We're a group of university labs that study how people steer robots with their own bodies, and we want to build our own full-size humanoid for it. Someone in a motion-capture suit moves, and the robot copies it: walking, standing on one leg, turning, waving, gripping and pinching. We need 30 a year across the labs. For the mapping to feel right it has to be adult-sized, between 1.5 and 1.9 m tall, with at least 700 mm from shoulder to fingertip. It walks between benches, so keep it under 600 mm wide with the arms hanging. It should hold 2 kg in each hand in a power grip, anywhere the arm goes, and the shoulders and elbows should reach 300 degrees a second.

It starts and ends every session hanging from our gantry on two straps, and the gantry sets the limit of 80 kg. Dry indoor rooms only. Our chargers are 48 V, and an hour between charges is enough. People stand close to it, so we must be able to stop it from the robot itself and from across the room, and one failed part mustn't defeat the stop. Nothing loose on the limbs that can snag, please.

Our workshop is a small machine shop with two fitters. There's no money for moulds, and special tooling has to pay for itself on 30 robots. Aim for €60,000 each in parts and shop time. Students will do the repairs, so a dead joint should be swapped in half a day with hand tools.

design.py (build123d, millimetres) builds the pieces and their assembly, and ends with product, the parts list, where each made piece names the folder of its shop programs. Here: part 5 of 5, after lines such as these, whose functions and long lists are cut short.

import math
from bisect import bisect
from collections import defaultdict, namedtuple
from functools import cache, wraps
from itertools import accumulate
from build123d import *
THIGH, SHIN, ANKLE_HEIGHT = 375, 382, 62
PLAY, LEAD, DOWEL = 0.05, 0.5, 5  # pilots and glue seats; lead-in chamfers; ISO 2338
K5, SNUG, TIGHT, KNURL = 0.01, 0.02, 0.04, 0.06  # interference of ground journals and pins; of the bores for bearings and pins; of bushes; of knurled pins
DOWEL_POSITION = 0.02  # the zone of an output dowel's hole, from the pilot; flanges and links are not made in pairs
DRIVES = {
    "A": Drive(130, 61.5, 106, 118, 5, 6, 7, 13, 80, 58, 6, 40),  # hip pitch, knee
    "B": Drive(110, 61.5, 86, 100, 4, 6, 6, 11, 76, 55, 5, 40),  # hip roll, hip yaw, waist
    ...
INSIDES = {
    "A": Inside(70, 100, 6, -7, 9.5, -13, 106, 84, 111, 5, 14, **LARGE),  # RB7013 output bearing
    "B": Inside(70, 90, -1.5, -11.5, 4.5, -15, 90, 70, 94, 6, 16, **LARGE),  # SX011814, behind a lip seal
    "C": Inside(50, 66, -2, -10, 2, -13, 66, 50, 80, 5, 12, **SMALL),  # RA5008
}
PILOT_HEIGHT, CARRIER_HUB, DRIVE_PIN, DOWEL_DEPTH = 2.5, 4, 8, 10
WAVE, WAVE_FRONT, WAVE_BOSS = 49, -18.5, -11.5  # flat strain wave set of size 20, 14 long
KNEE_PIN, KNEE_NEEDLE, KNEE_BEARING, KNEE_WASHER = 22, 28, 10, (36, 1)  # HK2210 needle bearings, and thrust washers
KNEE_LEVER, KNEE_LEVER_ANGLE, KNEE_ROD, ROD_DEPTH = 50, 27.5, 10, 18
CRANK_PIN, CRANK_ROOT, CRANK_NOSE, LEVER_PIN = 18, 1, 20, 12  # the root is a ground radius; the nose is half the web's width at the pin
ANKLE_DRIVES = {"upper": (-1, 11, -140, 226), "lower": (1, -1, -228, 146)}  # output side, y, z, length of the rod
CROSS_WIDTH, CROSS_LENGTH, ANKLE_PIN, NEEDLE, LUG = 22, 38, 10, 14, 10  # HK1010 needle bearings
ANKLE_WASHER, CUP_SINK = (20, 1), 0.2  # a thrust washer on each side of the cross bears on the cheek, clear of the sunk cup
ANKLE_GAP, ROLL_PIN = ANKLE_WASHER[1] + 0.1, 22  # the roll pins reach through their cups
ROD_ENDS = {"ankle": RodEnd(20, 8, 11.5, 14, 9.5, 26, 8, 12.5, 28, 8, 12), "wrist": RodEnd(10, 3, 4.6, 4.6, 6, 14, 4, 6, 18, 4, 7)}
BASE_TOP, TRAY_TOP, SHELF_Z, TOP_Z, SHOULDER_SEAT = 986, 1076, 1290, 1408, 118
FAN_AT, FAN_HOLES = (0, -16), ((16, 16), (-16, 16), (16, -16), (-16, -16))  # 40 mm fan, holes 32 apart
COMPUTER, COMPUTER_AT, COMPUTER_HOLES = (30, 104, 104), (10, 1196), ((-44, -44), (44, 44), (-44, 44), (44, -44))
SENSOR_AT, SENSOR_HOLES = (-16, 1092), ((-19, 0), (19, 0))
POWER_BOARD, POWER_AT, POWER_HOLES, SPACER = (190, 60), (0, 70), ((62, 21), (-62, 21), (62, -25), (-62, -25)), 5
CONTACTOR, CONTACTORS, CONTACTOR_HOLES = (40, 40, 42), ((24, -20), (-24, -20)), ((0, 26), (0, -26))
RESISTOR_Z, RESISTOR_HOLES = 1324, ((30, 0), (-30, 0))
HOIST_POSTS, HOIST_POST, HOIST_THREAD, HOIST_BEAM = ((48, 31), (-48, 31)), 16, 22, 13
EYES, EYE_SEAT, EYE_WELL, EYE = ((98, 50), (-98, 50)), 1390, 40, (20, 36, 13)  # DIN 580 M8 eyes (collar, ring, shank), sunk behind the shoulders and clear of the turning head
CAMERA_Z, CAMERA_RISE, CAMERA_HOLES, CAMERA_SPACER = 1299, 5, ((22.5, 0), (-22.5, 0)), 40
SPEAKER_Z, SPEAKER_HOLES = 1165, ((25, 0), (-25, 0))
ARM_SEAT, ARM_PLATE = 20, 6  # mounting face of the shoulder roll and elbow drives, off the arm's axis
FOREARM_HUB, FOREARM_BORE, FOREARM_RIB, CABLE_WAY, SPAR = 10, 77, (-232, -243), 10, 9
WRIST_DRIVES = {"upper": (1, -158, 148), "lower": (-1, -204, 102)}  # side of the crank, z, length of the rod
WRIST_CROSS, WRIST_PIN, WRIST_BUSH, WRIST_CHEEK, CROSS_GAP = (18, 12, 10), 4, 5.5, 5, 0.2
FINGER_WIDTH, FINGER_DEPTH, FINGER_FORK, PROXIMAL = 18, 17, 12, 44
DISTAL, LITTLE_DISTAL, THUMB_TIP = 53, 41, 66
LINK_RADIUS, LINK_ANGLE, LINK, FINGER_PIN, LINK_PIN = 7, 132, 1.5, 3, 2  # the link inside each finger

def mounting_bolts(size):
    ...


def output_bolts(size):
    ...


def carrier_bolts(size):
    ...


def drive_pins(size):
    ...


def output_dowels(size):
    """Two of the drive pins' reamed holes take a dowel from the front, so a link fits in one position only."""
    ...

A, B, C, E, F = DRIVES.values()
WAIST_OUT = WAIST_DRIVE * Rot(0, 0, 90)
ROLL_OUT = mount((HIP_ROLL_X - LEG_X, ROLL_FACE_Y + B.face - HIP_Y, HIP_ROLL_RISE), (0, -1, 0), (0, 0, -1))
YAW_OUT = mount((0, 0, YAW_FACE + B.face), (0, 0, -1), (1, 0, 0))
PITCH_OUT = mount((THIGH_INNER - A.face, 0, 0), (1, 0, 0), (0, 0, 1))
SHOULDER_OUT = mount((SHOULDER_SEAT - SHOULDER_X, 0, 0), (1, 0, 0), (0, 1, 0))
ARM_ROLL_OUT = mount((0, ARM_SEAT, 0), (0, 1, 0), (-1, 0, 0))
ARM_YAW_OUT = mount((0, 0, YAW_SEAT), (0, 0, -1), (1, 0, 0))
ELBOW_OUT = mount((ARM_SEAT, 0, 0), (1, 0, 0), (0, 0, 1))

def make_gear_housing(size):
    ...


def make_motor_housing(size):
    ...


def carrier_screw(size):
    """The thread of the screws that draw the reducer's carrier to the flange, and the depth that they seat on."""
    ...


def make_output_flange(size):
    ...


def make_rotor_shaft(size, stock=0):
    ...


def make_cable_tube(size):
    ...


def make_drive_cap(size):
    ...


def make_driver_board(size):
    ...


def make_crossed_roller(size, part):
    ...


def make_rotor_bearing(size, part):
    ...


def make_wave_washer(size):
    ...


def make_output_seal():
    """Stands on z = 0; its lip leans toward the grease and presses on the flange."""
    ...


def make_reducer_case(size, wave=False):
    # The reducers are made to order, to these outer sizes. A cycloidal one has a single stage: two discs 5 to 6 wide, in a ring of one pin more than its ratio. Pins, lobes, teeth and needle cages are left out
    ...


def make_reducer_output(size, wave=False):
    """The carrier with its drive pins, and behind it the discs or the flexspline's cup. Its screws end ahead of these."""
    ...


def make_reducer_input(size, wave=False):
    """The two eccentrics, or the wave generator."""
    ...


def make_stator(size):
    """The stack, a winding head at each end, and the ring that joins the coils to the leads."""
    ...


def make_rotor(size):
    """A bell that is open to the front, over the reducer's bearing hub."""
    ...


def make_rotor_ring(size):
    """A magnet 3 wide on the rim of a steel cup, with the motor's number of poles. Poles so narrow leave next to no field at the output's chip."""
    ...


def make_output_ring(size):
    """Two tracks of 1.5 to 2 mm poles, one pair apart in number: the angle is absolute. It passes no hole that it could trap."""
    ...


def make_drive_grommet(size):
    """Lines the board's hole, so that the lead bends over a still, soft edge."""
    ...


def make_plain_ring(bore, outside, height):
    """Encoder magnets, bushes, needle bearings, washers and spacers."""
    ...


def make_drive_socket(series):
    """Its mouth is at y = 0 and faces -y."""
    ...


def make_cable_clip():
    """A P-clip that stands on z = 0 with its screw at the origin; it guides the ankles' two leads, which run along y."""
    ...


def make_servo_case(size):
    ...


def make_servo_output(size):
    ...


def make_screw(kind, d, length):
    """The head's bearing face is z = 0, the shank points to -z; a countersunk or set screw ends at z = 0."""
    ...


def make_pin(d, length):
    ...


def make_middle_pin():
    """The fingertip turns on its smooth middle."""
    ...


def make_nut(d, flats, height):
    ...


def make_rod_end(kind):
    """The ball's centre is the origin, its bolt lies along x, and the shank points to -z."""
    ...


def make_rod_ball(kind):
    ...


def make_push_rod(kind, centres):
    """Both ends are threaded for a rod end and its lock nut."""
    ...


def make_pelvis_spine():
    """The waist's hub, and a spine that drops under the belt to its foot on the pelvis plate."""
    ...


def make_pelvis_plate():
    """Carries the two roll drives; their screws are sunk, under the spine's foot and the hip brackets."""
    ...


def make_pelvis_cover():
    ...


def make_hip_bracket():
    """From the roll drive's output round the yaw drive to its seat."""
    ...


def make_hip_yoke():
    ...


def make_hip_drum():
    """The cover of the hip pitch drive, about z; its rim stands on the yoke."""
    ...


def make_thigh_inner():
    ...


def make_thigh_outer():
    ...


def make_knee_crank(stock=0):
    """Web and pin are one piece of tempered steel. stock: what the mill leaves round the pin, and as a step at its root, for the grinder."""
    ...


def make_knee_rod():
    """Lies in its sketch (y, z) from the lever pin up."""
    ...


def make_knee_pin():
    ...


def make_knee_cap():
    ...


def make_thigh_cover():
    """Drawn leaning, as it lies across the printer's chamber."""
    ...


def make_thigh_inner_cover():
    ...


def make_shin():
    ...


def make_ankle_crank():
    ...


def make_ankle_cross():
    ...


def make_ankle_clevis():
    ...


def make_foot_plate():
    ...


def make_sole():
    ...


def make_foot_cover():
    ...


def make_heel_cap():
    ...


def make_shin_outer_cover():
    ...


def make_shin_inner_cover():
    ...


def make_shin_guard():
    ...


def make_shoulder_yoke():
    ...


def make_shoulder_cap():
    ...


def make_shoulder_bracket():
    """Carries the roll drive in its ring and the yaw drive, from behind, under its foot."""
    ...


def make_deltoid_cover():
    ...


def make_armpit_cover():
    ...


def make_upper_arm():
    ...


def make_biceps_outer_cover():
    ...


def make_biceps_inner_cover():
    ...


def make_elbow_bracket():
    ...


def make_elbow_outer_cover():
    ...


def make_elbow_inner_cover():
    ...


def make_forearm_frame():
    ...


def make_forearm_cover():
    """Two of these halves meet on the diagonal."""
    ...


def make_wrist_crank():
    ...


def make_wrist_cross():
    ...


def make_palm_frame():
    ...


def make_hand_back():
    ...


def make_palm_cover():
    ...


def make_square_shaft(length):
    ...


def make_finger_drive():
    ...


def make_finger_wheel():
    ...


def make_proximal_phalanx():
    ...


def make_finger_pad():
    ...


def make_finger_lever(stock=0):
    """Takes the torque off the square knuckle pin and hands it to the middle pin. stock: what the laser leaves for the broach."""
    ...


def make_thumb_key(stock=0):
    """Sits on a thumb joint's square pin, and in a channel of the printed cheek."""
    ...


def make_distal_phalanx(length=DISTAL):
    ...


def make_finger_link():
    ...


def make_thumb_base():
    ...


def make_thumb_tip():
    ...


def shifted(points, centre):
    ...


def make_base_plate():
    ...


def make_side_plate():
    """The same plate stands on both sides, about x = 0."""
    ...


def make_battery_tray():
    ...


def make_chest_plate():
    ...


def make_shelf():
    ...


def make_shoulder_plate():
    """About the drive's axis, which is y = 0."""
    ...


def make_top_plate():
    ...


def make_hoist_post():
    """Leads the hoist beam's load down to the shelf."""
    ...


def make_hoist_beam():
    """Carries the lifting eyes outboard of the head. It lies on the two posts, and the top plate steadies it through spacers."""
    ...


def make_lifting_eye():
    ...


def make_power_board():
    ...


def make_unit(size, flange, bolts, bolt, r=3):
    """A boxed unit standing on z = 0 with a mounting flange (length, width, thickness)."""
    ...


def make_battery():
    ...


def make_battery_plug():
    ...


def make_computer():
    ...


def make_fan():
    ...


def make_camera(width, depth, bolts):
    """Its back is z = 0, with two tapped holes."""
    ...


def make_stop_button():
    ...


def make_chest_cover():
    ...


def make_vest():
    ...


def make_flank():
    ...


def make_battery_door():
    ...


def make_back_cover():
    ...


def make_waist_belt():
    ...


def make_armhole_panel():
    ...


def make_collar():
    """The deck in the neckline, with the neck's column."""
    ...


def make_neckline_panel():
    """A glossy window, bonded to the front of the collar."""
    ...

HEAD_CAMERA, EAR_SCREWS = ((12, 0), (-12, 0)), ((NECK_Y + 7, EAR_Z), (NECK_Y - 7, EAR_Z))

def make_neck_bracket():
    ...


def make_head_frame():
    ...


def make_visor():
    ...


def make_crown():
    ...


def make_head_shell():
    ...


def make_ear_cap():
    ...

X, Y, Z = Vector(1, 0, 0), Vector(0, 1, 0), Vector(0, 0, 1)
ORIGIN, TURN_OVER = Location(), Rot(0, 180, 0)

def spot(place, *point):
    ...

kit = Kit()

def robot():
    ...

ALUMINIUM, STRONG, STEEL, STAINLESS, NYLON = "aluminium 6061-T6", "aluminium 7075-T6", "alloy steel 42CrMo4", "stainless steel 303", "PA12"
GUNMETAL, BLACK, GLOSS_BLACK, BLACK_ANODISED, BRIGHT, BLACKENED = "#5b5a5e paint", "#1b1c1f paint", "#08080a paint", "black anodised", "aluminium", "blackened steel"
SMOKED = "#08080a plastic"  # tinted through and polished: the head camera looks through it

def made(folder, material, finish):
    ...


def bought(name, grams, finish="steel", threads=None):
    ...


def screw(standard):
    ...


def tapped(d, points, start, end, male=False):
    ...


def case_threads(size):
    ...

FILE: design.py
def carrier_threads(size, wave=False):
    return tapped(carrier_screw(size)[0], carrier_bolts(size), INSIDES[size].race_rear + CARRIER_HUB, WAVE_BOSS if wave else INSIDES[size].carrier)


def rod_end_thread(kind):
    r = ROD_ENDS[kind]
    return tapped(r.thread, [(0, 0)], -r.length, r.engaged + 1.5 - r.length)


PIECES = {
    "Pelvis spine": made("pelvis_spine", STRONG, BLACK_ANODISED),
    "Pelvis plate": made("pelvis_plate", STRONG, BLACK_ANODISED),
    "Hip yoke": made("hip_yoke", STRONG, BLACK_ANODISED),
    "Knee crank": made("knee_crank", STEEL, BLACKENED),
    "Ankle clevis": made("ankle_clevis", STRONG, BLACK_ANODISED),
    "Foot plate": made("foot_plate", STRONG, BLACK_ANODISED),
    "Hip bracket L": made("hip_bracket_l", STRONG, BLACK_ANODISED),
    "Hip bracket R": made("hip_bracket_r", STRONG, BLACK_ANODISED),
    "Thigh inner L": made("thigh_inner_l", STRONG, BLACK_ANODISED),
    "Thigh inner R": made("thigh_inner_r", STRONG, BLACK_ANODISED),
    "Thigh outer L": made("thigh_outer_l", STRONG, BLACK_ANODISED),
    "Thigh outer R": made("thigh_outer_r", STRONG, BLACK_ANODISED),
    "Shin L": made("shin_l", STRONG, BLACK_ANODISED),
    "Shin R": made("shin_r", STRONG, BLACK_ANODISED),
    "Ankle crank": made("ankle_crank", STRONG, BRIGHT),
    "Wrist crank": made("wrist_crank", STRONG, BRIGHT),
    "Knee rod": made("knee_rod", STEEL, BLACKENED),
    "Knee pin": made("knee_pin", "bearing steel 100Cr6", BLACKENED),
    "Ankle cross": made("ankle_cross", STEEL, BLACKENED),
    "Knee cap": made("knee_cap", ALUMINIUM, BLACK_ANODISED),
    "Wrist cross": made("wrist_cross", STAINLESS, "stainless steel"),
    "Finger link": made("finger_link", "stainless steel 304", "stainless steel"),
    "Finger lever": made("finger_lever", "stainless steel 304", "stainless steel"),
    "Thumb key": made("thumb_key", "stainless steel 304", "stainless steel"),
    "Finger pad": made("finger_pad", "rubber NR", "black rubber"),
    "Ankle rod long": made("ankle_rod_long", STAINLESS, "stainless steel"),
    "Ankle rod short": made("ankle_rod_short", STAINLESS, "stainless steel"),
    "Wrist rod long": made("wrist_rod_long", STAINLESS, "stainless steel"),
    "Wrist rod short": made("wrist_rod_short", STAINLESS, "stainless steel"),
    "Sole": made("sole", "rubber NR", "black rubber"),
    "Base plate": made("base_plate", ALUMINIUM, BLACK_ANODISED),
    "Side plate": made("side_plate", ALUMINIUM, BLACK_ANODISED),
    "Battery tray": made("battery_tray", ALUMINIUM, BLACK_ANODISED),
    "Chest plate": made("chest_plate", ALUMINIUM, BLACK_ANODISED),
    "Shelf": made("shelf", ALUMINIUM, BLACK_ANODISED),
    "Shoulder plate": made("shoulder_plate", ALUMINIUM, BLACK_ANODISED),
    "Top plate": made("top_plate", ALUMINIUM, BLACK_ANODISED),
    "Hoist post": made("hoist_post", STRONG, BLACK_ANODISED),
    "Hoist beam": made("hoist_beam", STRONG, BLACK_ANODISED),
    "Neck bracket": made("neck_bracket", ALUMINIUM, BLACK_ANODISED),
    "Head frame": made("head_frame", ALUMINIUM, BLACK_ANODISED),
    "Shoulder yoke": made("shoulder_yoke", STRONG, BLACK_ANODISED),
    "Shoulder bracket": made("shoulder_bracket", STRONG, BLACK_ANODISED),
    "Upper arm": made("upper_arm", STRONG, BLACK_ANODISED),
    "Elbow bracket": made("elbow_bracket", STRONG, BLACK_ANODISED),
    "Forearm frame": made("forearm_frame", STRONG, BLACK_ANODISED),
    "Palm frame L": made("palm_frame_l", ALUMINIUM, BRIGHT),
    "Palm frame R": made("palm_frame_r", ALUMINIUM, BRIGHT),
    "Vest": made("vest", NYLON, GUNMETAL),
    "Chest cover": made("chest_cover", NYLON, GUNMETAL),
    "Back cover": made("back_cover", NYLON, GUNMETAL),
    "Foot cover": made("foot_cover", NYLON, GUNMETAL),
    "Thigh cover L": made("thigh_cover_l", NYLON, GUNMETAL),
    "Thigh cover R": made("thigh_cover_r", NYLON, GUNMETAL),
    "Thigh inner cover L": made("thigh_inner_cover_l", NYLON, GUNMETAL),
    "Thigh inner cover R": made("thigh_inner_cover_r", NYLON, GUNMETAL),
    "Shin outer cover L": made("shin_outer_cover_l", NYLON, GUNMETAL),
    "Shin outer cover R": made("shin_outer_cover_r", NYLON, GUNMETAL),
    "Shin inner cover L": made("shin_inner_cover_l", NYLON, GUNMETAL),
    "Shin inner cover R": made("shin_inner_cover_r", NYLON, GUNMETAL),
    "Shin guard L": made("shin_guard_l", NYLON, GUNMETAL),
    "Shin guard R": made("shin_guard_r", NYLON, GUNMETAL),
    "Deltoid cover L": made("deltoid_cover_l", NYLON, GUNMETAL),
    "Deltoid cover R": made("deltoid_cover_r", NYLON, GUNMETAL),
    "Elbow outer cover L": made("elbow_outer_cover_l", NYLON, GUNMETAL),
    "Elbow outer cover R": made("elbow_outer_cover_r", NYLON, GUNMETAL),
    "Elbow inner cover L": made("elbow_inner_cover_l", NYLON, GUNMETAL),
    "Elbow inner cover R": made("elbow_inner_cover_r", NYLON, GUNMETAL),
    "Forearm cover L": made("forearm_cover_l", NYLON, GUNMETAL),
    "Forearm cover R": made("forearm_cover_r", NYLON, GUNMETAL),
    "Pelvis cover": made("pelvis_cover", NYLON, BLACK),
    "Hip drum": made("hip_drum", NYLON, BLACK),
    "Heel cap": made("heel_cap", NYLON, BLACK),
    "Waist belt": made("waist_belt", NYLON, BLACK),
    "Battery door": made("battery_door", NYLON, BLACK),
    "Collar": made("collar", NYLON, BLACK),
    "Shoulder cap": made("shoulder_cap", NYLON, BLACK),
    "Head shell": made("head_shell", NYLON, BLACK),
    "Ear cap": made("ear_cap", NYLON, BLACK),
    "Proximal phalanx": made("proximal_phalanx", NYLON, BLACK),
    "Distal phalanx": made("distal_phalanx", NYLON, BLACK),
    "Thumb base": made("thumb_base", NYLON, BLACK),
    "Thumb tip": made("thumb_tip", NYLON, BLACK),
    "Little distal phalanx": made("little_distal_phalanx", NYLON, BLACK),
    "Flank L": made("flank_l", NYLON, BLACK),
    "Flank R": made("flank_r", NYLON, BLACK),
    "Armhole panel L": made("armhole_panel_l", NYLON, BLACK),
    "Armhole panel R": made("armhole_panel_r", NYLON, BLACK),
    "Armpit cover L": made("armpit_cover_l", NYLON, BLACK),
    "Armpit cover R": made("armpit_cover_r", NYLON, BLACK),
    "Biceps outer cover L": made("biceps_outer_cover_l", NYLON, BLACK),
    "Biceps outer cover R": made("biceps_outer_cover_r", NYLON, BLACK),
    "Biceps inner cover L": made("biceps_inner_cover_l", NYLON, BLACK),
    "Biceps inner cover R": made("biceps_inner_cover_r", NYLON, BLACK),
    "Hand back L": made("hand_back_l", NYLON, BLACK),
    "Hand back R": made("hand_back_r", NYLON, BLACK),
    "Palm cover L": made("palm_cover_l", NYLON, BLACK),
    "Palm cover R": made("palm_cover_r", NYLON, BLACK),
    "Visor": made("visor", "resin", SMOKED),
    "Neckline panel": made("neckline_panel", "resin", SMOKED),
    "Crown": made("crown", NYLON, GLOSS_BLACK),
    "Power board": made("power_board", "FR4", "green plastic"),
    "Gear housing A": made("gear_housing_a", ALUMINIUM, BLACK_ANODISED),
    "Motor housing A": made("motor_housing_a", ALUMINIUM, BLACK_ANODISED),
    "Output flange A": made("output_flange_a", STRONG, BLACK_ANODISED),
    "Gear housing B": made("gear_housing_b", ALUMINIUM, BLACK_ANODISED),
    "Motor housing B": made("motor_housing_b", ALUMINIUM, BLACK_ANODISED),
    "Output flange B": made("output_flange_b", STRONG, BLACK_ANODISED),
    "Gear housing C": made("gear_housing_c", ALUMINIUM, BLACK_ANODISED),
    "Motor housing C": made("motor_housing_c", ALUMINIUM, BLACK_ANODISED),
    "Output flange C": made("output_flange_c", STRONG, BLACK_ANODISED),
    "Rotor shaft large": made("rotor_shaft_large", STEEL, "steel"),
    "Cable tube large": made("cable_tube_large", ALUMINIUM, BRIGHT),
    "Drive cap large": made("drive_cap_large", ALUMINIUM, BLACK_ANODISED),
    "Driver board large": made("driver_board_large", "FR4", "green plastic"),
    "Rotor encoder ring large": bought("multipole ring magnet on a steel cup 56 x 5, 28 poles", 17, "dark grey plastic"),
    "Output encoder ring large": bought("two-track nonius encoder disc 45, on a hub", 7, "dark grey plastic"),
    "Drive grommet large": bought("grommet sleeve 22.6 x 25 x 3", 0.3, "black plastic"),
    "Drive socket large": bought("keyed socket, two 60 A and two CAN contacts (XT60 2+2 type)", 7, "black plastic"),
    "Rotor shaft small": made("rotor_shaft_small", STEEL, "steel"),
    "Cable tube small": made("cable_tube_small", ALUMINIUM, BRIGHT),
    "Drive cap small": made("drive_cap_small", ALUMINIUM, BLACK_ANODISED),
    "Driver board small": made("driver_board_small", "FR4", "green plastic"),
    "Rotor encoder ring small": bought("multipole ring magnet on a steel cup 44 x 5, 20 poles", 11, "dark grey plastic"),
    "Output encoder ring small": bought("two-track nonius encoder disc 34.5, on a hub", 4, "dark grey plastic"),
    "Drive grommet small": bought("grommet sleeve 17.6 x 20 x 3", 0.3, "black plastic"),
    "Drive socket small": bought("keyed socket, two 15 A (30 A peak) and two CAN contacts (XT30 2+2 type)", 3, "black plastic"),
    "Rotor bearing large inner": bought("thin-section ball bearing 6806-2RS, 30 x 42 x 7", 10),
    "Rotor bearing large outer": bought("thin-section ball bearing 6806-2RS, 30 x 42 x 7", 14),
    "Wave washer large": bought("wave washer 30.2 x 34, 1.6 free and 1 fitted, 25 N", 0.3),
    "Rotor bearing small inner": bought("thin-section ball bearing 6705-2RS, 25 x 32 x 4", 3),
    "Rotor bearing small outer": bought("thin-section ball bearing 6705-2RS, 25 x 32 x 4", 4),
    "Wave washer small": bought("wave washer 25.2 x 27.8, 1.6 free and 1 fitted, 25 N", 0.3),
    "Crossed roller A outer": bought("crossed-roller bearing RB7013 UU, 70 x 100 x 13", 205),
    "Crossed roller A inner": bought("crossed-roller bearing RB7013 UU, 70 x 100 x 13", 145),
    "Crossed roller B outer": bought("crossed-roller bearing SX011814, 70 x 90 x 10", 115),
    "Crossed roller B inner": bought("crossed-roller bearing SX011814, 70 x 90 x 10", 85),
    "Crossed roller C outer": bought("crossed-roller bearing RA5008 UU, 50 x 66 x 8", 44),
    "Crossed roller C inner": bought("crossed-roller bearing RA5008 UU, 50 x 66 x 8", 36),
    "Output seal": bought("springless rotary lip seal 76 x 83 x 4, NBR", 7, "black rubber") | {"material": "rubber NBR"},
    "Stator A": bought("frameless motor 106 x 20, stack 12, 48 V, 2.3 N m rated, 6.7 peak, with thermistor", 350, "copper"),
    "Rotor A": bought("frameless motor 106 x 20, stack 12, 48 V, 2.3 N m rated, 6.7 peak, with thermistor", 150),
    "Stator B": bought("frameless motor 90 x 20, stack 12, 48 V, 1.65 N m rated, 4.6 peak, with thermistor", 270, "copper"),
    "Rotor B": bought("frameless motor 90 x 20, stack 12, 48 V, 1.65 N m rated, 4.6 peak, with thermistor", 120),
    "Stator C": bought("frameless motor 66 x 20, stack 12, 48 V, 0.85 N m rated, 2.4 peak, with thermistor", 155, "copper"),
    "Rotor C": bought("frameless motor 66 x 20, stack 12, 48 V, 0.85 N m rated, 2.4 peak, with thermistor", 65),
    "Stator D": bought("frameless motor 66 x 20, stack 12, 48 V, 6,500 rpm, 0.55 N m rated, 1.2 peak, with thermistor", 155, "copper"),
    "Rotor D": bought("frameless motor 66 x 20, stack 12, 48 V, 6,500 rpm, 0.55 N m rated, 1.2 peak, with thermistor", 65),
    "Cycloid A pin ring": bought("hollow single-stage cycloidal reducer 41:1, 75 N m rated, 220 peak", 400, BLACKENED, case_threads("A")),
    "Cycloid A carrier": bought("hollow single-stage cycloidal reducer 41:1, 75 N m rated, 220 peak", 490, "steel", carrier_threads("A")),
    "Cycloid A eccentric": bought("hollow single-stage cycloidal reducer 41:1, 75 N m rated, 220 peak", 60),
    "Cycloid B pin ring": bought("hollow single-stage cycloidal reducer 49:1, 64 N m rated, 180 peak", 300, BLACKENED, case_threads("B")),
    "Cycloid B carrier": bought("hollow single-stage cycloidal reducer 49:1, 64 N m rated, 180 peak", 350, "steel", carrier_threads("B")),
    "Cycloid B eccentric": bought("hollow single-stage cycloidal reducer 49:1, 64 N m rated, 180 peak", 50),
    "Cycloid C pin ring": bought("hollow single-stage cycloidal reducer 45:1, 30 N m rated, 75 peak", 135, BLACKENED, case_threads("C")),
    "Cycloid C carrier": bought("hollow single-stage cycloidal reducer 45:1, 30 N m rated, 75 peak", 145, "steel", carrier_threads("C")),
    "Cycloid C eccentric": bought("hollow single-stage cycloidal reducer 45:1, 30 N m rated, 75 peak", 50),
    "Strain wave D circular spline": bought("flat strain wave reducer size 20, 100:1, 34 N m mean, 60 peak", 165, BLACKENED, case_threads("C")),
    "Strain wave D flexspline": bought("flat strain wave reducer size 20, 100:1, 34 N m mean, 60 peak", 70, "steel", carrier_threads("C", wave=True)),
    "Strain wave D wave generator": bought("flat strain wave reducer size 20, 100:1, 34 N m mean, 60 peak", 70),
    "Servo E case": bought("hollow-shaft servo actuator 48 x 55, strain wave 50:1, 48 V, 12 N m peak", 300, BLACK_ANODISED, tapped(E.bolt, mounting_bolts("E"), 0, -7)),
    "Servo E output": bought("hollow-shaft servo actuator 48 x 55, strain wave 50:1, 48 V, 12 N m peak", 50, "steel", tapped(E.out_bolt, output_bolts("E"), E.face, E.face - 8)),
    "Servo F case": bought("servo actuator 36 x 30, strain wave 50:1, 48 V, 5 N m peak", 130, BLACK_ANODISED, tapped(F.bolt, mounting_bolts("F"), 0, -7)),
    "Servo F output": bought("servo actuator 36 x 30, strain wave 50:1, 48 V, 5 N m peak", 20, "steel", tapped(F.out_bolt, output_bolts("F"), F.face, F.face - 8)),
    "Finger drive": bought("finger actuator 12 mm, coreless motor with worm screw gearbox, 1.2 N m slip clutch and output encoder, 12 V 3 W", 24),
    "Finger drive wheel": bought("finger actuator 12 mm, coreless motor with worm screw gearbox, 1.2 N m slip clutch and output encoder, 12 V 3 W", 2, "brass"),
    "Knee needle bearing": bought("drawn-cup needle bearing HK2210, 22 x 28 x 10", 13),
    "Knee thrust washer": bought("PTFE-lined thrust washer 22 x 36 x 1", 5, "bronze"),
    "Crank bush": bought("wrapped PTFE-lined plain bush 18 x 20 x 10", 4, "bronze"),
    "Wrist bush": bought("wrapped plain bush 4 x 5.5 x 4", 0.3, "bronze"),
    "Lever bush": bought("wrapped PTFE-lined plain bush 12 x 14 x 10", 3, "bronze"),
    "Ankle needle bearing": bought("drawn-cup needle bearing HK1010, 10 x 14 x 10", 4),
    "Ankle thrust washer": bought("PTFE-lined thrust washer 10 x 20 x 1", 1.7, "bronze"),
    "Dowel": {"bought": "ISO2338 5x16"},
    "Output dowel A": bought("hardened and ground dowel pin ISO 8734, 5 m6 x 14", 2.1),
    "Output dowel B": bought("hardened and ground dowel pin ISO 8734, 6 m6 x 16", 3.5),
    "Output dowel C": bought("hardened and ground dowel pin ISO 8734, 5 m6 x 12", 1.8),
    "Wrist pitch pin": {"bought": "ISO2338 4x22"},
    "Wrist yaw pin": {"bought": "ISO2338 4x10"},
    "Lever pin": bought("hardened and ground dowel pin ISO 8734, 12 m6 x 30", 27),
    "Ankle pitch pin": bought("hardened and ground dowel pin ISO 8734, 10 m6 x 45", 27),
    "Ankle roll pin": bought("hardened and ground pull dowel ISO 8735, 10 m6 x 22", 13),
    "Link pin": bought("half-knurled pin 2 x 10", 0.3, "stainless steel"),
    "Knuckle pin": bought("square pin: parallel key DIN 6885 B, 4 x 4 x 18, stainless", 2.2, "stainless steel"),
    "Middle pin": bought("pin 3 x 18, knurled at both ends and ground between", 1, "stainless steel"),
    "Thumb pin": bought("square pin: parallel key DIN 6885 B, 4 x 4 x 16, stainless", 2, "stainless steel"),
    "Ankle rod end": bought("high-angle rod end, female M8", 26, "stainless steel", rod_end_thread("ankle")),
    "Ankle rod ball": bought("high-angle rod end, female M8", 26),
    "Wrist rod end": bought("high-angle rod end, female M4", 6, "stainless steel", rod_end_thread("wrist")),
    "Wrist rod ball": bought("high-angle rod end, female M4", 3),
    "Lock nut M8": {"bought": "ISO4035 M8"},
    "Lock nut M4": {"bought": "ISO4035 M4"},
    "Battery": bought("lithium-ion pack 13S4P 48 V 0.9 kWh, with protection board, on/off button, charge socket, thermistor and 100 A main fuse", 5600, "black plastic"),
    "Battery plug": bought("right-angle anti-spark plug, two poles, 90 A (XT90-S type)", 16, "black plastic"),
    "Motion computer": bought("real-time computer with five CAN ports and gigabit Ethernet, 12 V 25 W", 420, BLACK_ANODISED, tapped(3, shifted(FAN_HOLES, FAN_AT), COMPUTER[0], COMPUTER[0] - 8)),
    "Vision computer": bought("vision computer with Wi-Fi capture link and gigabit Ethernet, 12 V 40 W", 450, BLACK_ANODISED, tapped(3, shifted(FAN_HOLES, FAN_AT), COMPUTER[0], COMPUTER[0] - 8)),
    "Fan": bought("fan 40 x 10, 12 V 1 W", 14, "black plastic"),
    "Inertial sensor": bought("inertial sensor, six axes, 12 V", 25, BLACK_ANODISED),
    "Radio": bought("radio stop receiver, two fail-safe relay channels and two start contacts, 12 V", 20, "black plastic"),
    "Speaker": bought("speaker 4 ohm 3 W with microphone", 45, "black plastic"),
    "Contactor": bought("DC contactor 100 A with mirror contact, coil 12 V", 190, "black plastic"),
    "Brake resistor": bought("aluminium-clad brake resistor 3.3 ohm, 50 W, 1,200 J in a pulse, with a normally closed 100 C thermal switch", 35, "aluminium"),
    "Lifting eye": bought("lifting eye bolt DIN 580 M8, 140 kg", 55, BLACKENED, tapped(8, [(0, 0)], 0, -EYE[2], male=True)),
    "Cable clip": bought("nylon P-clip for two 4 mm cables", 0.5, "black plastic"),
    "Chest camera": bought("depth camera 90 x 25 x 22, USB", 72, GLOSS_BLACK, tapped(3, shifted(CAMERA_HOLES, (0, CAMERA_RISE)), 0, 8)),
    "Head camera": bought("stereo camera 70 x 25 x 22, USB", 60, GLOSS_BLACK, tapped(3, HEAD_CAMERA, 0, 8)),
    "Hand controller": bought("six-channel finger controller, 48 V to 12 V, CAN", 9, "green plastic"),
    "Forearm grommet": bought("grommet sleeve 7 x 10 x 7", 0.4, "black plastic"),
    "Neck grommet": bought("grommet sleeve 10 x 14 x 3.5", 0.3, "black plastic"),
    "Camera spacer": bought("spacer 3.2 x 7 x 40", 3, "aluminium"),
    "Hoist spacer": bought("spacer 8.4 x 16 x 18", 7, "aluminium"),
    "Board spacer": bought("spacer 3.2 x 6 x 5", 1, "aluminium"),
    "Stop button": bought("emergency stop button 16 mm, two normally closed contacts", 18, "red plastic", tapped(16, [(0, 0)], 0, -12, male=True)),
    "Stop button nut": bought("panel nut M16 x 1", 3, "steel", tapped(16, [(0, 0)], 0, 4)),
    "Button screw M3x8": screw("ISO7380 M3x8"),
    "Button screw M3x16": screw("ISO7380 M3x16"),
    "Button screw M8x50": screw("ISO7380 M8x50"),
    "Cap screw M2.5x8": screw("ISO4762 M2.5x8"),
    "Cap screw M2.5x25": screw("ISO4762 M2.5x25"),
    "Cap screw M3x5": screw("ISO4762 M3x5"),
    "Cap screw M3x8": screw("ISO4762 M3x8"),
    "Cap screw M3x10": screw("ISO4762 M3x10"),
    "Cap screw M3x12": screw("ISO4762 M3x12"),
    "Cap screw M3x16": screw("ISO4762 M3x16"),
    "Cap screw M3x20": screw("ISO4762 M3x20"),
    "Cap screw M3x25": screw("ISO4762 M3x25"),
    "Cap screw M3x30": screw("ISO4762 M3x30"),
    "Cap screw M3x45": screw("ISO4762 M3x45"),
    "Cap screw M3x50": screw("ISO4762 M3x50"),
    "Cap screw M4x10": screw("ISO4762 M4x10"),
    "Cap screw M4x12": screw("ISO4762 M4x12"),
    "Cap screw M4x16": screw("ISO4762 M4x16"),
    "Cap screw M4x20": screw("ISO4762 M4x20"),
    "Cap screw M4x30": screw("ISO4762 M4x30"),
    "Cap screw M4x35": screw("ISO4762 M4x35"),
    "Cap screw M5x20": screw("ISO4762 M5x20"),
    "Cap screw M5x25": screw("ISO4762 M5x25"),
    "Cap screw M5x30": screw("ISO4762 M5x30"),
    "Cap screw M8x25": screw("ISO4762 M8x25"),
    "Cap screw M8x30": screw("ISO4762 M8x30"),
    "Countersunk screw M4x16": screw("ISO10642 M4x16"),
    "Countersunk screw M5x16": screw("ISO10642 M5x16"),
    "Countersunk screw M5x20": screw("ISO10642 M5x20"),
    "Countersunk screw M6x16": screw("ISO10642 M6x16"),
    "Countersunk screw M6x20": screw("ISO10642 M6x20"),
    "Set screw M3x6": screw("ISO4026 M3x6"),
    "Tapping screw 2.2x6.5": screw("TAPPING 2.2x6.5"),
    "Tapping screw 2.9x9.5": screw("TAPPING 2.9x9.5"),
    "Tapping screw 2.9x13": screw("TAPPING 2.9x13"),
}

FINGERS = [f"{n} finger {s}" for n in ("index", "middle", "ring", "little") for s in "LR"]
MOVES = [
    (1.3, {"waist": -20, "neck yaw": -35, "shoulder roll R": 35, "elbow R": 45, "arm yaw R": 40, "wrist pitch R": -30, "wrist yaw R": -20, "shoulder pitch L": -45, "shoulder roll L": -22, "elbow L": 30}),
    (0.7, {"elbow R": 5, "forearm roll R": -40, "wrist yaw R": -42, "neck pitch": 12}),
    (1.4, {"waist": 22, "neck yaw": 30, "neck pitch": 0, "shoulder roll R": -25, "shoulder pitch R": -25, "elbow R": 40, "arm yaw R": -15, "forearm roll R": 0, "wrist yaw R": -25, "shoulder pitch L": 35, "elbow L": -20, "forearm roll L": 45}),
    (0.6, {**dict.fromkeys(FINGERS, 60), "index finger L": 44, "thumb L": 45, "thumb tip L": -35, "thumb R": 30, "wrist pitch L": 20}),
    (1.2, {"waist": 0, "neck yaw": 0, "hip pitch L": 55, "knee L": 70, "ankle pitch L": -30, "ankle roll L": 8, "hip roll L": 8, "hip yaw L": 8, "shoulder pitch L": -55, "shoulder pitch R": 15}),
    (1, dict.fromkeys(("hip pitch L", "knee L", "ankle pitch L", "ankle roll L", "hip roll L", "hip yaw L", "shoulder pitch L", "shoulder pitch R"), 0)),
]


def show():
    angles = {drive["joint"]: 0 for drive in kit.drives}
    return [{"move": (angles := angles | move), "seconds": seconds} for seconds, move in MOVES]


def dowelled(size, *outs, pattern=output_dowels, depth=2):
    """The tolerances of a link's or a flange's dowel holes; its datums are the joint's face and the pilot."""
    d = DRIVES[size]
    at = lambda out, x, y, z: [round(v, 3) for v in spot(out, x, y, d.face + z)]
    return {"datums": [at(outs[0], d.pilot / 2 + 2, 0, 0), at(outs[0], d.pilot / 2, 0, PILOT_HEIGHT / 2)],
            "features": [{"at": at(out, *p, depth), "size": "H7", "position": DOWEL_POSITION} for out in outs for p in pattern(size)]}


def ankle_seats(axis, cross):
    """The band that makes the seats R6, in the cheek on each side of the cross."""
    return {"features": [{"at": list(axis.position + axis.direction * way * ((cross + LUG) / 2 + ANKLE_GAP)), "size": "H6"} for way in (1, -1)]}


TOLERANCES = {
    **{f"Output flange {size}": dowelled(size, ORIGIN, pattern=drive_pins, depth=-2) for size in INSIDES},
    "Pelvis spine": dowelled("B", WAIST_OUT),
    "Hip bracket L": dowelled("B", ROLL_OUT),
    "Hip bracket R": dowelled("B", Pos(-2 * ROLL_OUT.position.X, 0, 0) * ROLL_OUT),
    "Hip yoke": dowelled("B", YAW_OUT),
    "Thigh inner L": dowelled("A", PITCH_OUT),
    "Thigh inner R": dowelled("A", Rot(0, 0, 180) * PITCH_OUT),
    "Knee crank": dowelled("A", ORIGIN),
    "Ankle crank": dowelled("C", ORIGIN),
    "Shin L": ankle_seats(Axis((0, 0, -SHIN), X), CROSS_WIDTH),
    "Shin R": ankle_seats(Axis((0, 0, -SHIN), X), CROSS_WIDTH),
    "Ankle clevis": ankle_seats(Axis.Y, CROSS_LENGTH),
    "Shoulder yoke": dowelled("C", SHOULDER_OUT, ARM_ROLL_OUT),
    "Upper arm": dowelled("C", ARM_YAW_OUT),
    "Elbow bracket": dowelled("C", ELBOW_OUT),
    "together": [["Thigh inner L", "Thigh outer L"], ["Thigh inner R", "Thigh outer R"], ["Pelvis spine", "Pelvis plate"]],  # dowelled as pairs
}


def copies(name, piece):
    return [place * piece for place in kit.places[name]]


if __name__ == "__main__":
    order = robot()
    assembly = Compound(children=[
        *copies("Pelvis spine", make_pelvis_spine()),  # Pelvis spine
        *copies("Pelvis plate", make_pelvis_plate()),  # Pelvis plate
        *copies("Hip yoke", make_hip_yoke()),  # Hip yoke
        *copies("Knee crank", make_knee_crank()),  # Knee crank
        *copies("Ankle clevis", make_ankle_clevis()),  # Ankle clevis
        *copies("Foot plate", make_foot_plate()),  # Foot plate
        *copies("Hip bracket L", make_hip_bracket("L")),  # Hip bracket L
        *copies("Hip bracket R", make_hip_bracket("R")),  # Hip bracket R
        *copies("Thigh inner L", make_thigh_inner("L")),  # Thigh inner L
        *copies("Thigh inner R", make_thigh_inner("R")),  # Thigh inner R
        *copies("Thigh outer L", make_thigh_outer("L")),  # Thigh outer L
        *copies("Thigh outer R", make_thigh_outer("R")),  # Thigh outer R
        *copies("Shin L", make_shin("L")),  # Shin L
        *copies("Shin R", make_shin("R")),  # Shin R
        *copies("Ankle crank", make_ankle_crank()),  # Ankle crank
        *copies("Wrist crank", make_wrist_crank()),  # Wrist crank
        *copies("Knee rod", make_knee_rod()),  # Knee rod
        *copies("Knee pin", make_knee_pin()),  # Knee pin
        *copies("Ankle cross", make_ankle_cross()),  # Ankle cross
        *copies("Knee cap", make_knee_cap()),  # Knee cap
        *copies("Wrist cross", make_wrist_cross()),  # Wrist cross
        *copies("Finger link", make_finger_link()),  # Finger link
        *copies("Finger lever", make_finger_lever()),  # Finger lever
        *copies("Thumb key", make_thumb_key()),  # Thumb key
        *copies("Finger pad", make_finger_pad()),  # Finger pad
        *copies("Ankle rod long", make_push_rod("ankle", ANKLE_DRIVES["upper"][3])),  # Ankle rod long
        *copies("Ankle rod short", make_push_rod("ankle", ANKLE_DRIVES["lower"][3])),  # Ankle rod short
        *copies("Wrist rod long", make_push_rod("wrist", WRIST_DRIVES["upper"][2])),  # Wrist rod long
        *copies("Wrist rod short", make_push_rod("wrist", WRIST_DRIVES["lower"][2])),  # Wrist rod short
        *copies("Sole", make_sole()),  # Sole
        *copies("Base plate", make_base_plate()),  # Base plate
        *copies("Side plate", make_side_plate()),  # Side plate
        *copies("Battery tray", make_battery_tray()),  # Battery tray
        *copies("Chest plate", make_chest_plate()),  # Chest plate
        *copies("Shelf", make_shelf()),  # Shelf
        *copies("Shoulder plate", make_shoulder_plate()),  # Shoulder plate
        *copies("Top plate", make_top_plate()),  # Top plate
        *copies("Hoist post", make_hoist_post()),  # Hoist post
        *copies("Hoist beam", make_hoist_beam()),  # Hoist beam
        *copies("Neck bracket", make_neck_bracket()),  # Neck bracket
        *copies("Head frame", make_head_frame()),  # Head frame
        *copies("Shoulder yoke", make_shoulder_yoke()),  # Shoulder yoke
        *copies("Shoulder bracket", make_shoulder_bracket()),  # Shoulder bracket
        *copies("Upper arm", make_upper_arm()),  # Upper arm
        *copies("Elbow bracket", make_elbow_bracket()),  # Elbow bracket
        *copies("Forearm frame", make_forearm_frame()),  # Forearm frame
        *copies("Palm frame L", make_palm_frame("L")),  # Palm frame L
        *copies("Palm frame R", make_palm_frame("R")),  # Palm frame R
        *copies("Vest", make_vest()),  # Vest
        *copies("Chest cover", make_chest_cover()),  # Chest cover
        *copies("Back cover", make_back_cover()),  # Back cover
        *copies("Foot cover", make_foot_cover()),  # Foot cover
        *copies("Thigh cover L", make_thigh_cover("L")),  # Thigh cover L
        *copies("Thigh cover R", make_thigh_cover("R")),  # Thigh cover R
        *copies("Thigh inner cover L", make_thigh_inner_cover("L")),  # Thigh inner cover L
        *copies("Thigh inner cover R", make_thigh_inner_cover("R")),  # Thigh inner cover R
        *copies("Shin outer cover L", make_shin_outer_cover("L")),  # Shin outer cover L
        *copies("Shin outer cover R", make_shin_outer_cover("R")),  # Shin outer cover R
        *copies("Shin inner cover L", make_shin_inner_cover("L")),  # Shin inner cover L
        *copies("Shin inner cover R", make_shin_inner_cover("R")),  # Shin inner cover R
        *copies("Shin guard L", make_shin_guard("L")),  # Shin guard L
        *copies("Shin guard R", make_shin_guard("R")),  # Shin guard R
        *copies("Deltoid cover L", make_deltoid_cover("L")),  # Deltoid cover L
        *copies("Deltoid cover R", make_deltoid_cover("R")),  # Deltoid cover R
        *copies("Elbow outer cover L", make_elbow_outer_cover("L")),  # Elbow outer cover L
        *copies("Elbow outer cover R", make_elbow_outer_cover("R")),  # Elbow outer cover R
        *copies("Elbow inner cover L", make_elbow_inner_cover("L")),  # Elbow inner cover L
        *copies("Elbow inner cover R", make_elbow_inner_cover("R")),  # Elbow inner cover R
        *copies("Forearm cover L", make_forearm_cover("L")),  # Forearm cover L
        *copies("Forearm cover R", make_forearm_cover("R")),  # Forearm cover R
        *copies("Pelvis cover", make_pelvis_cover()),  # Pelvis cover
        *copies("Hip drum", make_hip_drum()),  # Hip drum
        *copies("Heel cap", make_heel_cap()),  # Heel cap
        *copies("Waist belt", make_waist_belt()),  # Waist belt
        *copies("Battery door", make_battery_door()),  # Battery door
        *copies("Collar", make_collar()),  # Collar
        *copies("Shoulder cap", make_shoulder_cap()),  # Shoulder cap
        *copies("Head shell", make_head_shell()),  # Head shell
        *copies("Ear cap", make_ear_cap()),  # Ear cap
        *copies("Proximal phalanx", make_proximal_phalanx()),  # Proximal phalanx
        *copies("Distal phalanx", make_distal_phalanx()),  # Distal phalanx
        *copies("Thumb base", make_thumb_base()),  # Thumb base
        *copies("Thumb tip", make_thumb_tip()),  # Thumb tip
        *copies("Little distal phalanx", make_distal_phalanx(LITTLE_DISTAL)),  # Little distal phalanx
        *copies("Flank L", make_flank("L")),  # Flank L
        *copies("Flank R", make_flank("R")),  # Flank R
        *copies("Armhole panel L", make_armhole_panel("L")),  # Armhole panel L
        *copies("Armhole panel R", make_armhole_panel("R")),  # Armhole panel R
        *copies("Armpit cover L", make_armpit_cover("L")),  # Armpit cover L
        *copies("Armpit cover R", make_armpit_cover("R")),  # Armpit cover R
        *copies("Biceps outer cover L", make_biceps_outer_cover("L")),  # Biceps outer cover L
        *copies("Biceps outer cover R", make_biceps_outer_cover("R")),  # Biceps outer cover R

        *copies("Biceps inner cover L", make_biceps_inner_cover("L")),  # Biceps inner cover L
        *copies("Biceps inner cover R", make_biceps_inner_cover("R")),  # Biceps inner cover R
        *copies("Hand back L", make_hand_back("L")),  # Hand back L
        *copies("Hand back R", make_hand_back("R")),  # Hand back R
        *copies("Palm cover L", make_palm_cover("L")),  # Palm cover L
        *copies("Palm cover R", make_palm_cover("R")),  # Palm cover R
        *copies("Visor", make_visor()),  # Visor
        *copies("Neckline panel", make_neckline_panel()),  # Neckline panel
        *copies("Crown", make_crown()),  # Crown
        *copies("Power board", make_power_board()),  # Power board
        *copies("Gear housing A", make_gear_housing("A")),  # Gear housing A
        *copies("Motor housing A", make_motor_housing("A")),  # Motor housing A
        *copies("Output flange A", make_output_flange("A")),  # Output flange A
        *copies("Gear housing B", make_gear_housing("B")),  # Gear housing B
        *copies("Motor housing B", make_motor_housing("B")),  # Motor housing B
        *copies("Output flange B", make_output_flange("B")),  # Output flange B
        *copies("Gear housing C", make_gear_housing("C")),  # Gear housing C
        *copies("Motor housing C", make_motor_housing("C")),  # Motor housing C
        *copies("Output flange C", make_output_flange("C")),  # Output flange C
        *copies("Rotor shaft large", make_rotor_shaft("A")),  # Rotor shaft large
        *copies("Cable tube large", make_cable_tube("A")),  # Cable tube large
        *copies("Drive cap large", make_drive_cap("A")),  # Drive cap large
        *copies("Driver board large", make_driver_board("A")),  # Driver board large
        *copies("Rotor encoder ring large", make_rotor_ring("A")),  # Rotor encoder ring large
        *copies("Output encoder ring large", make_output_ring("A")),  # Output encoder ring large
        *copies("Drive grommet large", make_drive_grommet("A")),  # Drive grommet large
        *copies("Drive socket large", make_drive_socket("large")),  # Drive socket large
        *copies("Rotor shaft small", make_rotor_shaft("C")),  # Rotor shaft small
        *copies("Cable tube small", make_cable_tube("C")),  # Cable tube small
        *copies("Drive cap small", make_drive_cap("C")),  # Drive cap small
        *copies("Driver board small", make_driver_board("C")),  # Driver board small
        *copies("Rotor encoder ring small", make_rotor_ring("C")),  # Rotor encoder ring small
        *copies("Output encoder ring small", make_output_ring("C")),  # Output encoder ring small
        *copies("Drive grommet small", make_drive_grommet("C")),  # Drive grommet small
        *copies("Drive socket small", make_drive_socket("small")),  # Drive socket small
        *copies("Rotor bearing large inner", make_rotor_bearing("A", "inner")),  # Rotor bearing large inner
        *copies("Rotor bearing large outer", make_rotor_bearing("A", "outer")),  # Rotor bearing large outer
        *copies("Wave washer large", make_wave_washer("A")),  # Wave washer large
        *copies("Rotor bearing small inner", make_rotor_bearing("C", "inner")),  # Rotor bearing small inner
        *copies("Rotor bearing small outer", make_rotor_bearing("C", "outer")),  # Rotor bearing small outer
        *copies("Wave washer small", make_wave_washer("C")),  # Wave washer small
        *copies("Crossed roller A outer", make_crossed_roller("A", "outer")),  # Crossed roller A outer
        *copies("Crossed roller A inner", make_crossed_roller("A", "inner")),  # Crossed roller A inner
        *copies("Crossed roller B outer", make_crossed_roller("B", "outer")),  # Crossed roller B outer
        *copies("Crossed roller B inner", make_crossed_roller("B", "inner")),  # Crossed roller B inner
        *copies("Crossed roller C outer", make_crossed_roller("C", "outer")),  # Crossed roller C outer
        *copies("Crossed roller C inner", make_crossed_roller("C", "inner")),  # Crossed roller C inner
        *copies("Output seal", make_output_seal()),  # Output seal
        *copies("Stator A", make_stator("A")),  # Stator A
        *copies("Rotor A", make_rotor("A")),  # Rotor A
        *copies("Stator B", make_stator("B")),  # Stator B
        *copies("Rotor B", make_rotor("B")),  # Rotor B
        *copies("Stator C", make_stator("C")),  # Stator C
        *copies("Rotor C", make_rotor("C")),  # Rotor C
        *copies("Stator D", make_stator("C")),  # Stator D
        *copies("Rotor D", make_rotor("C")),  # Rotor D
        *copies("Cycloid A pin ring", make_reducer_case("A")),  # Cycloid A pin ring
        *copies("Cycloid A carrier", make_reducer_output("A")),  # Cycloid A carrier
        *copies("Cycloid A eccentric", make_reducer_input("A")),  # Cycloid A eccentric
        *copies("Cycloid B pin ring", make_reducer_case("B")),  # Cycloid B pin ring
        *copies("Cycloid B carrier", make_reducer_output("B")),  # Cycloid B carrier
        *copies("Cycloid B eccentric", make_reducer_input("B")),  # Cycloid B eccentric
        *copies("Cycloid C pin ring", make_reducer_case("C")),  # Cycloid C pin ring
        *copies("Cycloid C carrier", make_reducer_output("C")),  # Cycloid C carrier
        *copies("Cycloid C eccentric", make_reducer_input("C")),  # Cycloid C eccentric
        *copies("Strain wave D circular spline", make_reducer_case("C", wave=True)),  # Strain wave D circular spline
        *copies("Strain wave D flexspline", make_reducer_output("C", wave=True)),  # Strain wave D flexspline
        *copies("Strain wave D wave generator", make_reducer_input("C", wave=True)),  # Strain wave D wave generator
        *copies("Servo E case", make_servo_case("E")),  # Servo E case
        *copies("Servo E output", make_servo_output("E")),  # Servo E output
        *copies("Servo F case", make_servo_case("F")),  # Servo F case
        *copies("Servo F output", make_servo_output("F")),  # Servo F output
        *copies("Finger drive", make_finger_drive()),  # Finger drive
        *copies("Finger drive wheel", make_finger_wheel()),  # Finger drive wheel
        *copies("Knee needle bearing", make_plain_ring(KNEE_PIN + PLAY, KNEE_NEEDLE, KNEE_BEARING)),  # Knee needle bearing
        *copies("Knee thrust washer", make_plain_ring(KNEE_PIN + 0.2, *KNEE_WASHER)),  # Knee thrust washer
        *copies("Crank bush", make_plain_ring(CRANK_PIN + PLAY, CRANK_PIN + 2 + TIGHT, KNEE_ROD)),  # Crank bush
        *copies("Wrist bush", make_plain_ring(WRIST_PIN + PLAY, WRIST_BUSH + TIGHT, 4)),  # Wrist bush
        *copies("Lever bush", make_plain_ring(LEVER_PIN + PLAY, LEVER_PIN + 2 + TIGHT, KNEE_ROD)),  # Lever bush
        *copies("Ankle needle bearing", make_plain_ring(ANKLE_PIN + PLAY, NEEDLE, LUG)),  # Ankle needle bearing
        *copies("Ankle thrust washer", make_plain_ring(ANKLE_PIN + 0.2, *ANKLE_WASHER)),  # Ankle thrust washer
        *copies("Dowel", make_pin(DOWEL, 16)),  # Dowel
        *copies("Output dowel A", make_pin(INSIDES["A"].pin + K5, INSIDES["A"].dowel)),  # Output dowel A
        *copies("Output dowel B", make_pin(INSIDES["B"].pin + K5, INSIDES["B"].dowel)),  # Output dowel B
        *copies("Output dowel C", make_pin(INSIDES["C"].pin + K5, INSIDES["C"].dowel)),  # Output dowel C
        *copies("Wrist pitch pin", make_pin(WRIST_PIN, 22)),  # Wrist pitch pin
        *copies("Wrist yaw pin", make_pin(WRIST_PIN, 10)),  # Wrist yaw pin
        *copies("Lever pin", make_pin(LEVER_PIN + K5, 30)),  # Lever pin
        *copies("Ankle pitch pin", make_pin(ANKLE_PIN + K5, 45)),  # Ankle pitch pin
        *copies("Ankle roll pin", make_pin(ANKLE_PIN + K5, ROLL_PIN)),  # Ankle roll pin
        *copies("Link pin", make_pin(LINK_PIN, 10)),  # Link pin
        *copies("Knuckle pin", make_square_shaft(FINGER_WIDTH)),  # Knuckle pin
        *copies("Middle pin", make_middle_pin()),  # Middle pin
        *copies("Thumb pin", make_square_shaft(FINGER_WIDTH - 2)),  # Thumb pin
        *copies("Ankle rod end", make_rod_end("ankle")),  # Ankle rod end
        *copies("Ankle rod ball", make_rod_ball("ankle")),  # Ankle rod ball
        *copies("Wrist rod end", make_rod_end("wrist")),  # Wrist rod end
        *copies("Wrist rod ball", make_rod_ball("wrist")),  # Wrist rod ball
        *copies("Lock nut M8", make_nut(8, 13, 4)),  # Lock nut M8
        *copies("Lock nut M4", make_nut(4, 7, 2.2)),  # Lock nut M4
        *copies("Battery", make_battery()),  # Battery
        *copies("Battery plug", make_battery_plug()),  # Battery plug
        *copies("Motion computer", make_computer()),  # Motion computer
        *copies("Vision computer", make_computer()),  # Vision computer
        *copies("Fan", make_fan()),  # Fan
        *copies("Inertial sensor", make_unit((28, 22, 12), (46, 24, 2), SENSOR_HOLES, 3)),  # Inertial sensor
        *copies("Radio", make_unit((28, 24, 10), (46, 26, 2), SENSOR_HOLES, 3)),  # Radio
        *copies("Speaker", make_unit((38, 38, 16), (58, 40, 2), SPEAKER_HOLES, 3, 12)),  # Speaker
        *copies("Contactor", make_unit(CONTACTOR, (26, 62, 3), CONTACTOR_HOLES, 4, 8)),  # Contactor
        *copies("Brake resistor", make_unit((50, 16, 16), (70, 28, 2), RESISTOR_HOLES, 3)),  # Brake resistor
        *copies("Lifting eye", make_lifting_eye()),  # Lifting eye
        *copies("Cable clip", make_cable_clip()),  # Cable clip
        *copies("Chest camera", make_camera(90, 22, shifted(CAMERA_HOLES, (0, CAMERA_RISE)))),  # Chest camera
        *copies("Head camera", make_camera(70, 22, HEAD_CAMERA)),  # Head camera
        *copies("Hand controller", make_unit((15, 20, 5), (18, 24, 1.5), [], 3, 1)),  # Hand controller
        *copies("Forearm grommet", make_plain_ring(7, CABLE_WAY - PLAY, FOREARM_HUB - PILOT_HEIGHT - 0.5)),  # Forearm grommet
        *copies("Neck grommet", make_plain_ring(CABLE_WAY, E.pilot - PLAY, ARM_PLATE - PILOT_HEIGHT)),  # Neck grommet
        *copies("Camera spacer", make_plain_ring(3.2, 7, CAMERA_SPACER)),  # Camera spacer
        *copies("Hoist spacer", make_plain_ring(8.4, HOIST_POST, TOP_Z - EYE_SEAT)),  # Hoist spacer
        *copies("Board spacer", make_plain_ring(3.2, 6, SPACER)),  # Board spacer
        *copies("Stop button", make_stop_button()),  # Stop button
        *copies("Stop button nut", make_nut(16, 19, 4)),  # Stop button nut
        *copies("Button screw M3x8", make_screw("Button", 3, 8)),  # Button screw M3x8
        *copies("Button screw M3x16", make_screw("Button", 3, 16)),  # Button screw M3x16
        *copies("Button screw M8x50", make_screw("Button", 8, 50)),  # Button screw M8x50
        *copies("Cap screw M2.5x8", make_screw("Cap", 2.5, 8)),  # Cap screw M2.5x8
        *copies("Cap screw M2.5x25", make_screw("Cap", 2.5, 25)),  # Cap screw M2.5x25
        *copies("Cap screw M3x5", make_screw("Cap", 3, 5)),  # Cap screw M3x5
        *copies("Cap screw M3x8", make_screw("Cap", 3, 8)),  # Cap screw M3x8
        *copies("Cap screw M3x10", make_screw("Cap", 3, 10)),  # Cap screw M3x10
        *copies("Cap screw M3x12", make_screw("Cap", 3, 12)),  # Cap screw M3x12
        *copies("Cap screw M3x16", make_screw("Cap", 3, 16)),  # Cap screw M3x16
        *copies("Cap screw M3x20", make_screw("Cap", 3, 20)),  # Cap screw M3x20
        *copies("Cap screw M3x25", make_screw("Cap", 3, 25)),  # Cap screw M3x25
        *copies("Cap screw M3x30", make_screw("Cap", 3, 30)),  # Cap screw M3x30
        *copies("Cap screw M3x45", make_screw("Cap", 3, 45)),  # Cap screw M3x45
        *copies("Cap screw M3x50", make_screw("Cap", 3, 50)),  # Cap screw M3x50
        *copies("Cap screw M4x10", make_screw("Cap", 4, 10)),  # Cap screw M4x10
        *copies("Cap screw M4x12", make_screw("Cap", 4, 12)),  # Cap screw M4x12
        *copies("Cap screw M4x16", make_screw("Cap", 4, 16)),  # Cap screw M4x16
        *copies("Cap screw M4x20", make_screw("Cap", 4, 20)),  # Cap screw M4x20
        *copies("Cap screw M4x30", make_screw("Cap", 4, 30)),  # Cap screw M4x30
        *copies("Cap screw M4x35", make_screw("Cap", 4, 35)),  # Cap screw M4x35
        *copies("Cap screw M5x20", make_screw("Cap", 5, 20)),  # Cap screw M5x20
        *copies("Cap screw M5x25", make_screw("Cap", 5, 25)),  # Cap screw M5x25
        *copies("Cap screw M5x30", make_screw("Cap", 5, 30)),  # Cap screw M5x30
        *copies("Cap screw M8x25", make_screw("Cap", 8, 25)),  # Cap screw M8x25
        *copies("Cap screw M8x30", make_screw("Cap", 8, 30)),  # Cap screw M8x30
        *copies("Countersunk screw M4x16", make_screw("Countersunk", 4, 16)),  # Countersunk screw M4x16
        *copies("Countersunk screw M5x16", make_screw("Countersunk", 5, 16)),  # Countersunk screw M5x16
        *copies("Countersunk screw M5x20", make_screw("Countersunk", 5, 20)),  # Countersunk screw M5x20
        *copies("Countersunk screw M6x16", make_screw("Countersunk", 6, 16)),  # Countersunk screw M6x16
        *copies("Countersunk screw M6x20", make_screw("Countersunk", 6, 20)),  # Countersunk screw M6x20
        *copies("Set screw M3x6", make_screw("Set", 3, 6)),  # Set screw M3x6
        *copies("Tapping screw 2.2x6.5", make_screw("Tapping", 2.2, 6.5)),  # Tapping screw 2.2x6.5
        *copies("Tapping screw 2.9x9.5", make_screw("Tapping", 2.9, 9.5)),  # Tapping screw 2.9x9.5
        *copies("Tapping screw 2.9x13", make_screw("Tapping", 2.9, 13)),  # Tapping screw 2.9x13
    ])
    product = {
        "name": "Motion-capture humanoid", "yearly": 30, "balances": True, "pieces": PIECES,
        # Cap screws are of class 12.9, countersunk and button screws of 10.9. Every metric screw is set with medium threadlocker, and the reducers' joint faces with sealant, which the joins leave out
        # "glue" is retaining compound on round seats, adhesive on the soles, the finger pads, the neckline panel and the helmet, and thermal tape under the hand controllers
        # An insulating thermal foil, 0.1 thick, lies between each driver board and its seat
        "bodies": kit.bodies, "joins": kit.joins, "joints": kit.joints, "loops": kit.loops, "couples": kit.couples,
        "drives": kit.drives, "tools": kit.tools, "order": order, "show": show(), "tolerances": TOLERANCES,
        # 48 V motor rail: pack (100 A fuse) > two contactors in series > power board > a fuse for each branch. Each branch cable also carries its CAN pair, ended by 120 ohm at both ends.
        #   each leg, 60 A on AWG 10 (5.3 mm2, 200 C thin-wall cores 3.6 across): hip roll > hip yaw > hip pitch > knee, whose board gives each ankle drive (6.5 A rated, 16 peak) its own 15 A fuse, socket and lead of 1 mm2
        #   each arm, 15 A on 1 mm2: shoulder pitch > shoulder roll > arm yaw > elbow > 5 A on the elbow's board > forearm roll > two wrist servos > hand controller
        #   waist (16 A rated, 44 peak), 40 A on AWG 12 and an XT60 socket; head, 5 A: neck yaw > neck pitch.
        #   The motion computer holds each branch under its fuse, taken over a second, and the sum under 90 A, for the drives don't reach full torque and full speed together.
        #   Braking energy that the pack can't take goes into the brake resistor, from 56.5 V. If the chopper conducts for 0.5 s (450 J), or the resistor's thermal switch opens, both contactors drop.
        #   A module's motor, thermistor and two encoders end on its own driver board; the servos have theirs inside.
        # 12 V finger rail, 2 A: from each hand controller, one lead to each of six finger drives and its encoder.
        # Two 12 V logic rails, 5 A each: from the power board's converters. A lead of the main size comes from the pack's side of the contactors to a stud with a 5 A fuse, so they stay on when these drop.
        #   motion computer: the CAN branches, its fan, the inertial sensor; the stop circuit and the radio receiver
        #   vision computer: both cameras by USB, its fan, the speaker. It has no part in the stop circuit.
        #   An Ethernet lead joins the two: the operator's motion comes by Wi-Fi to the vision computer, and goes on as joint targets. If it stays away, the motion computer holds a balanced pose.
        # Stop circuit, two channels, each: stop button > radio receiver's contact > relay that holds itself > a contactor's coil. Releasing the button restarts nothing:
        #   the radio's start key does, through the dropped contactor's mirror contact. Both relays then charge the rail through 4.7 ohm, and the contactors close when it is at 90%.
        #   The motion computer reads both channels and must keep pulsing a watchdog line, or the relays drop.
        # The joints have no brakes, as is usual on walkers. With the contactors open, either logic rail holds the motor rail at 10 V, through a 1.5 A fuse, 2.2 ohm and a diode, which keeps the gate drivers alive.
        #   Under 30 V a supervisor on each driver holds its controller in reset, so the lower transistors short the windings and the robot sinks damped.
        #   It is started and stopped on a tether: two straps from a spreader bar to its eyes.
        # The pack's button and charge socket stand in the door.
        # Through the hollow shafts a lead is loose, finely stranded cores in a slack sleeve. A module's onward lead is soldered to its board, and its far plug passes the shaft (18 over the corners in 22.6, or 16.8 in 17.6);
        # the shoulder's pitch and roll leads meet in a plug pair on the yoke. Where a bore is narrow or shared (neck, forearm), crimped contacts are pushed into their housing after threading.
        # But for the single cores of the pack, the contactors and the motors, a cable is drawn as one jacket round its supply, return and signal cores
        # Its ends are keyed plugs, of which only the pack's is drawn
        "cables": kit.cables,
        "spec": {"grams": 60000, "volts": 48, "size": [None, None, 1700]},
    }
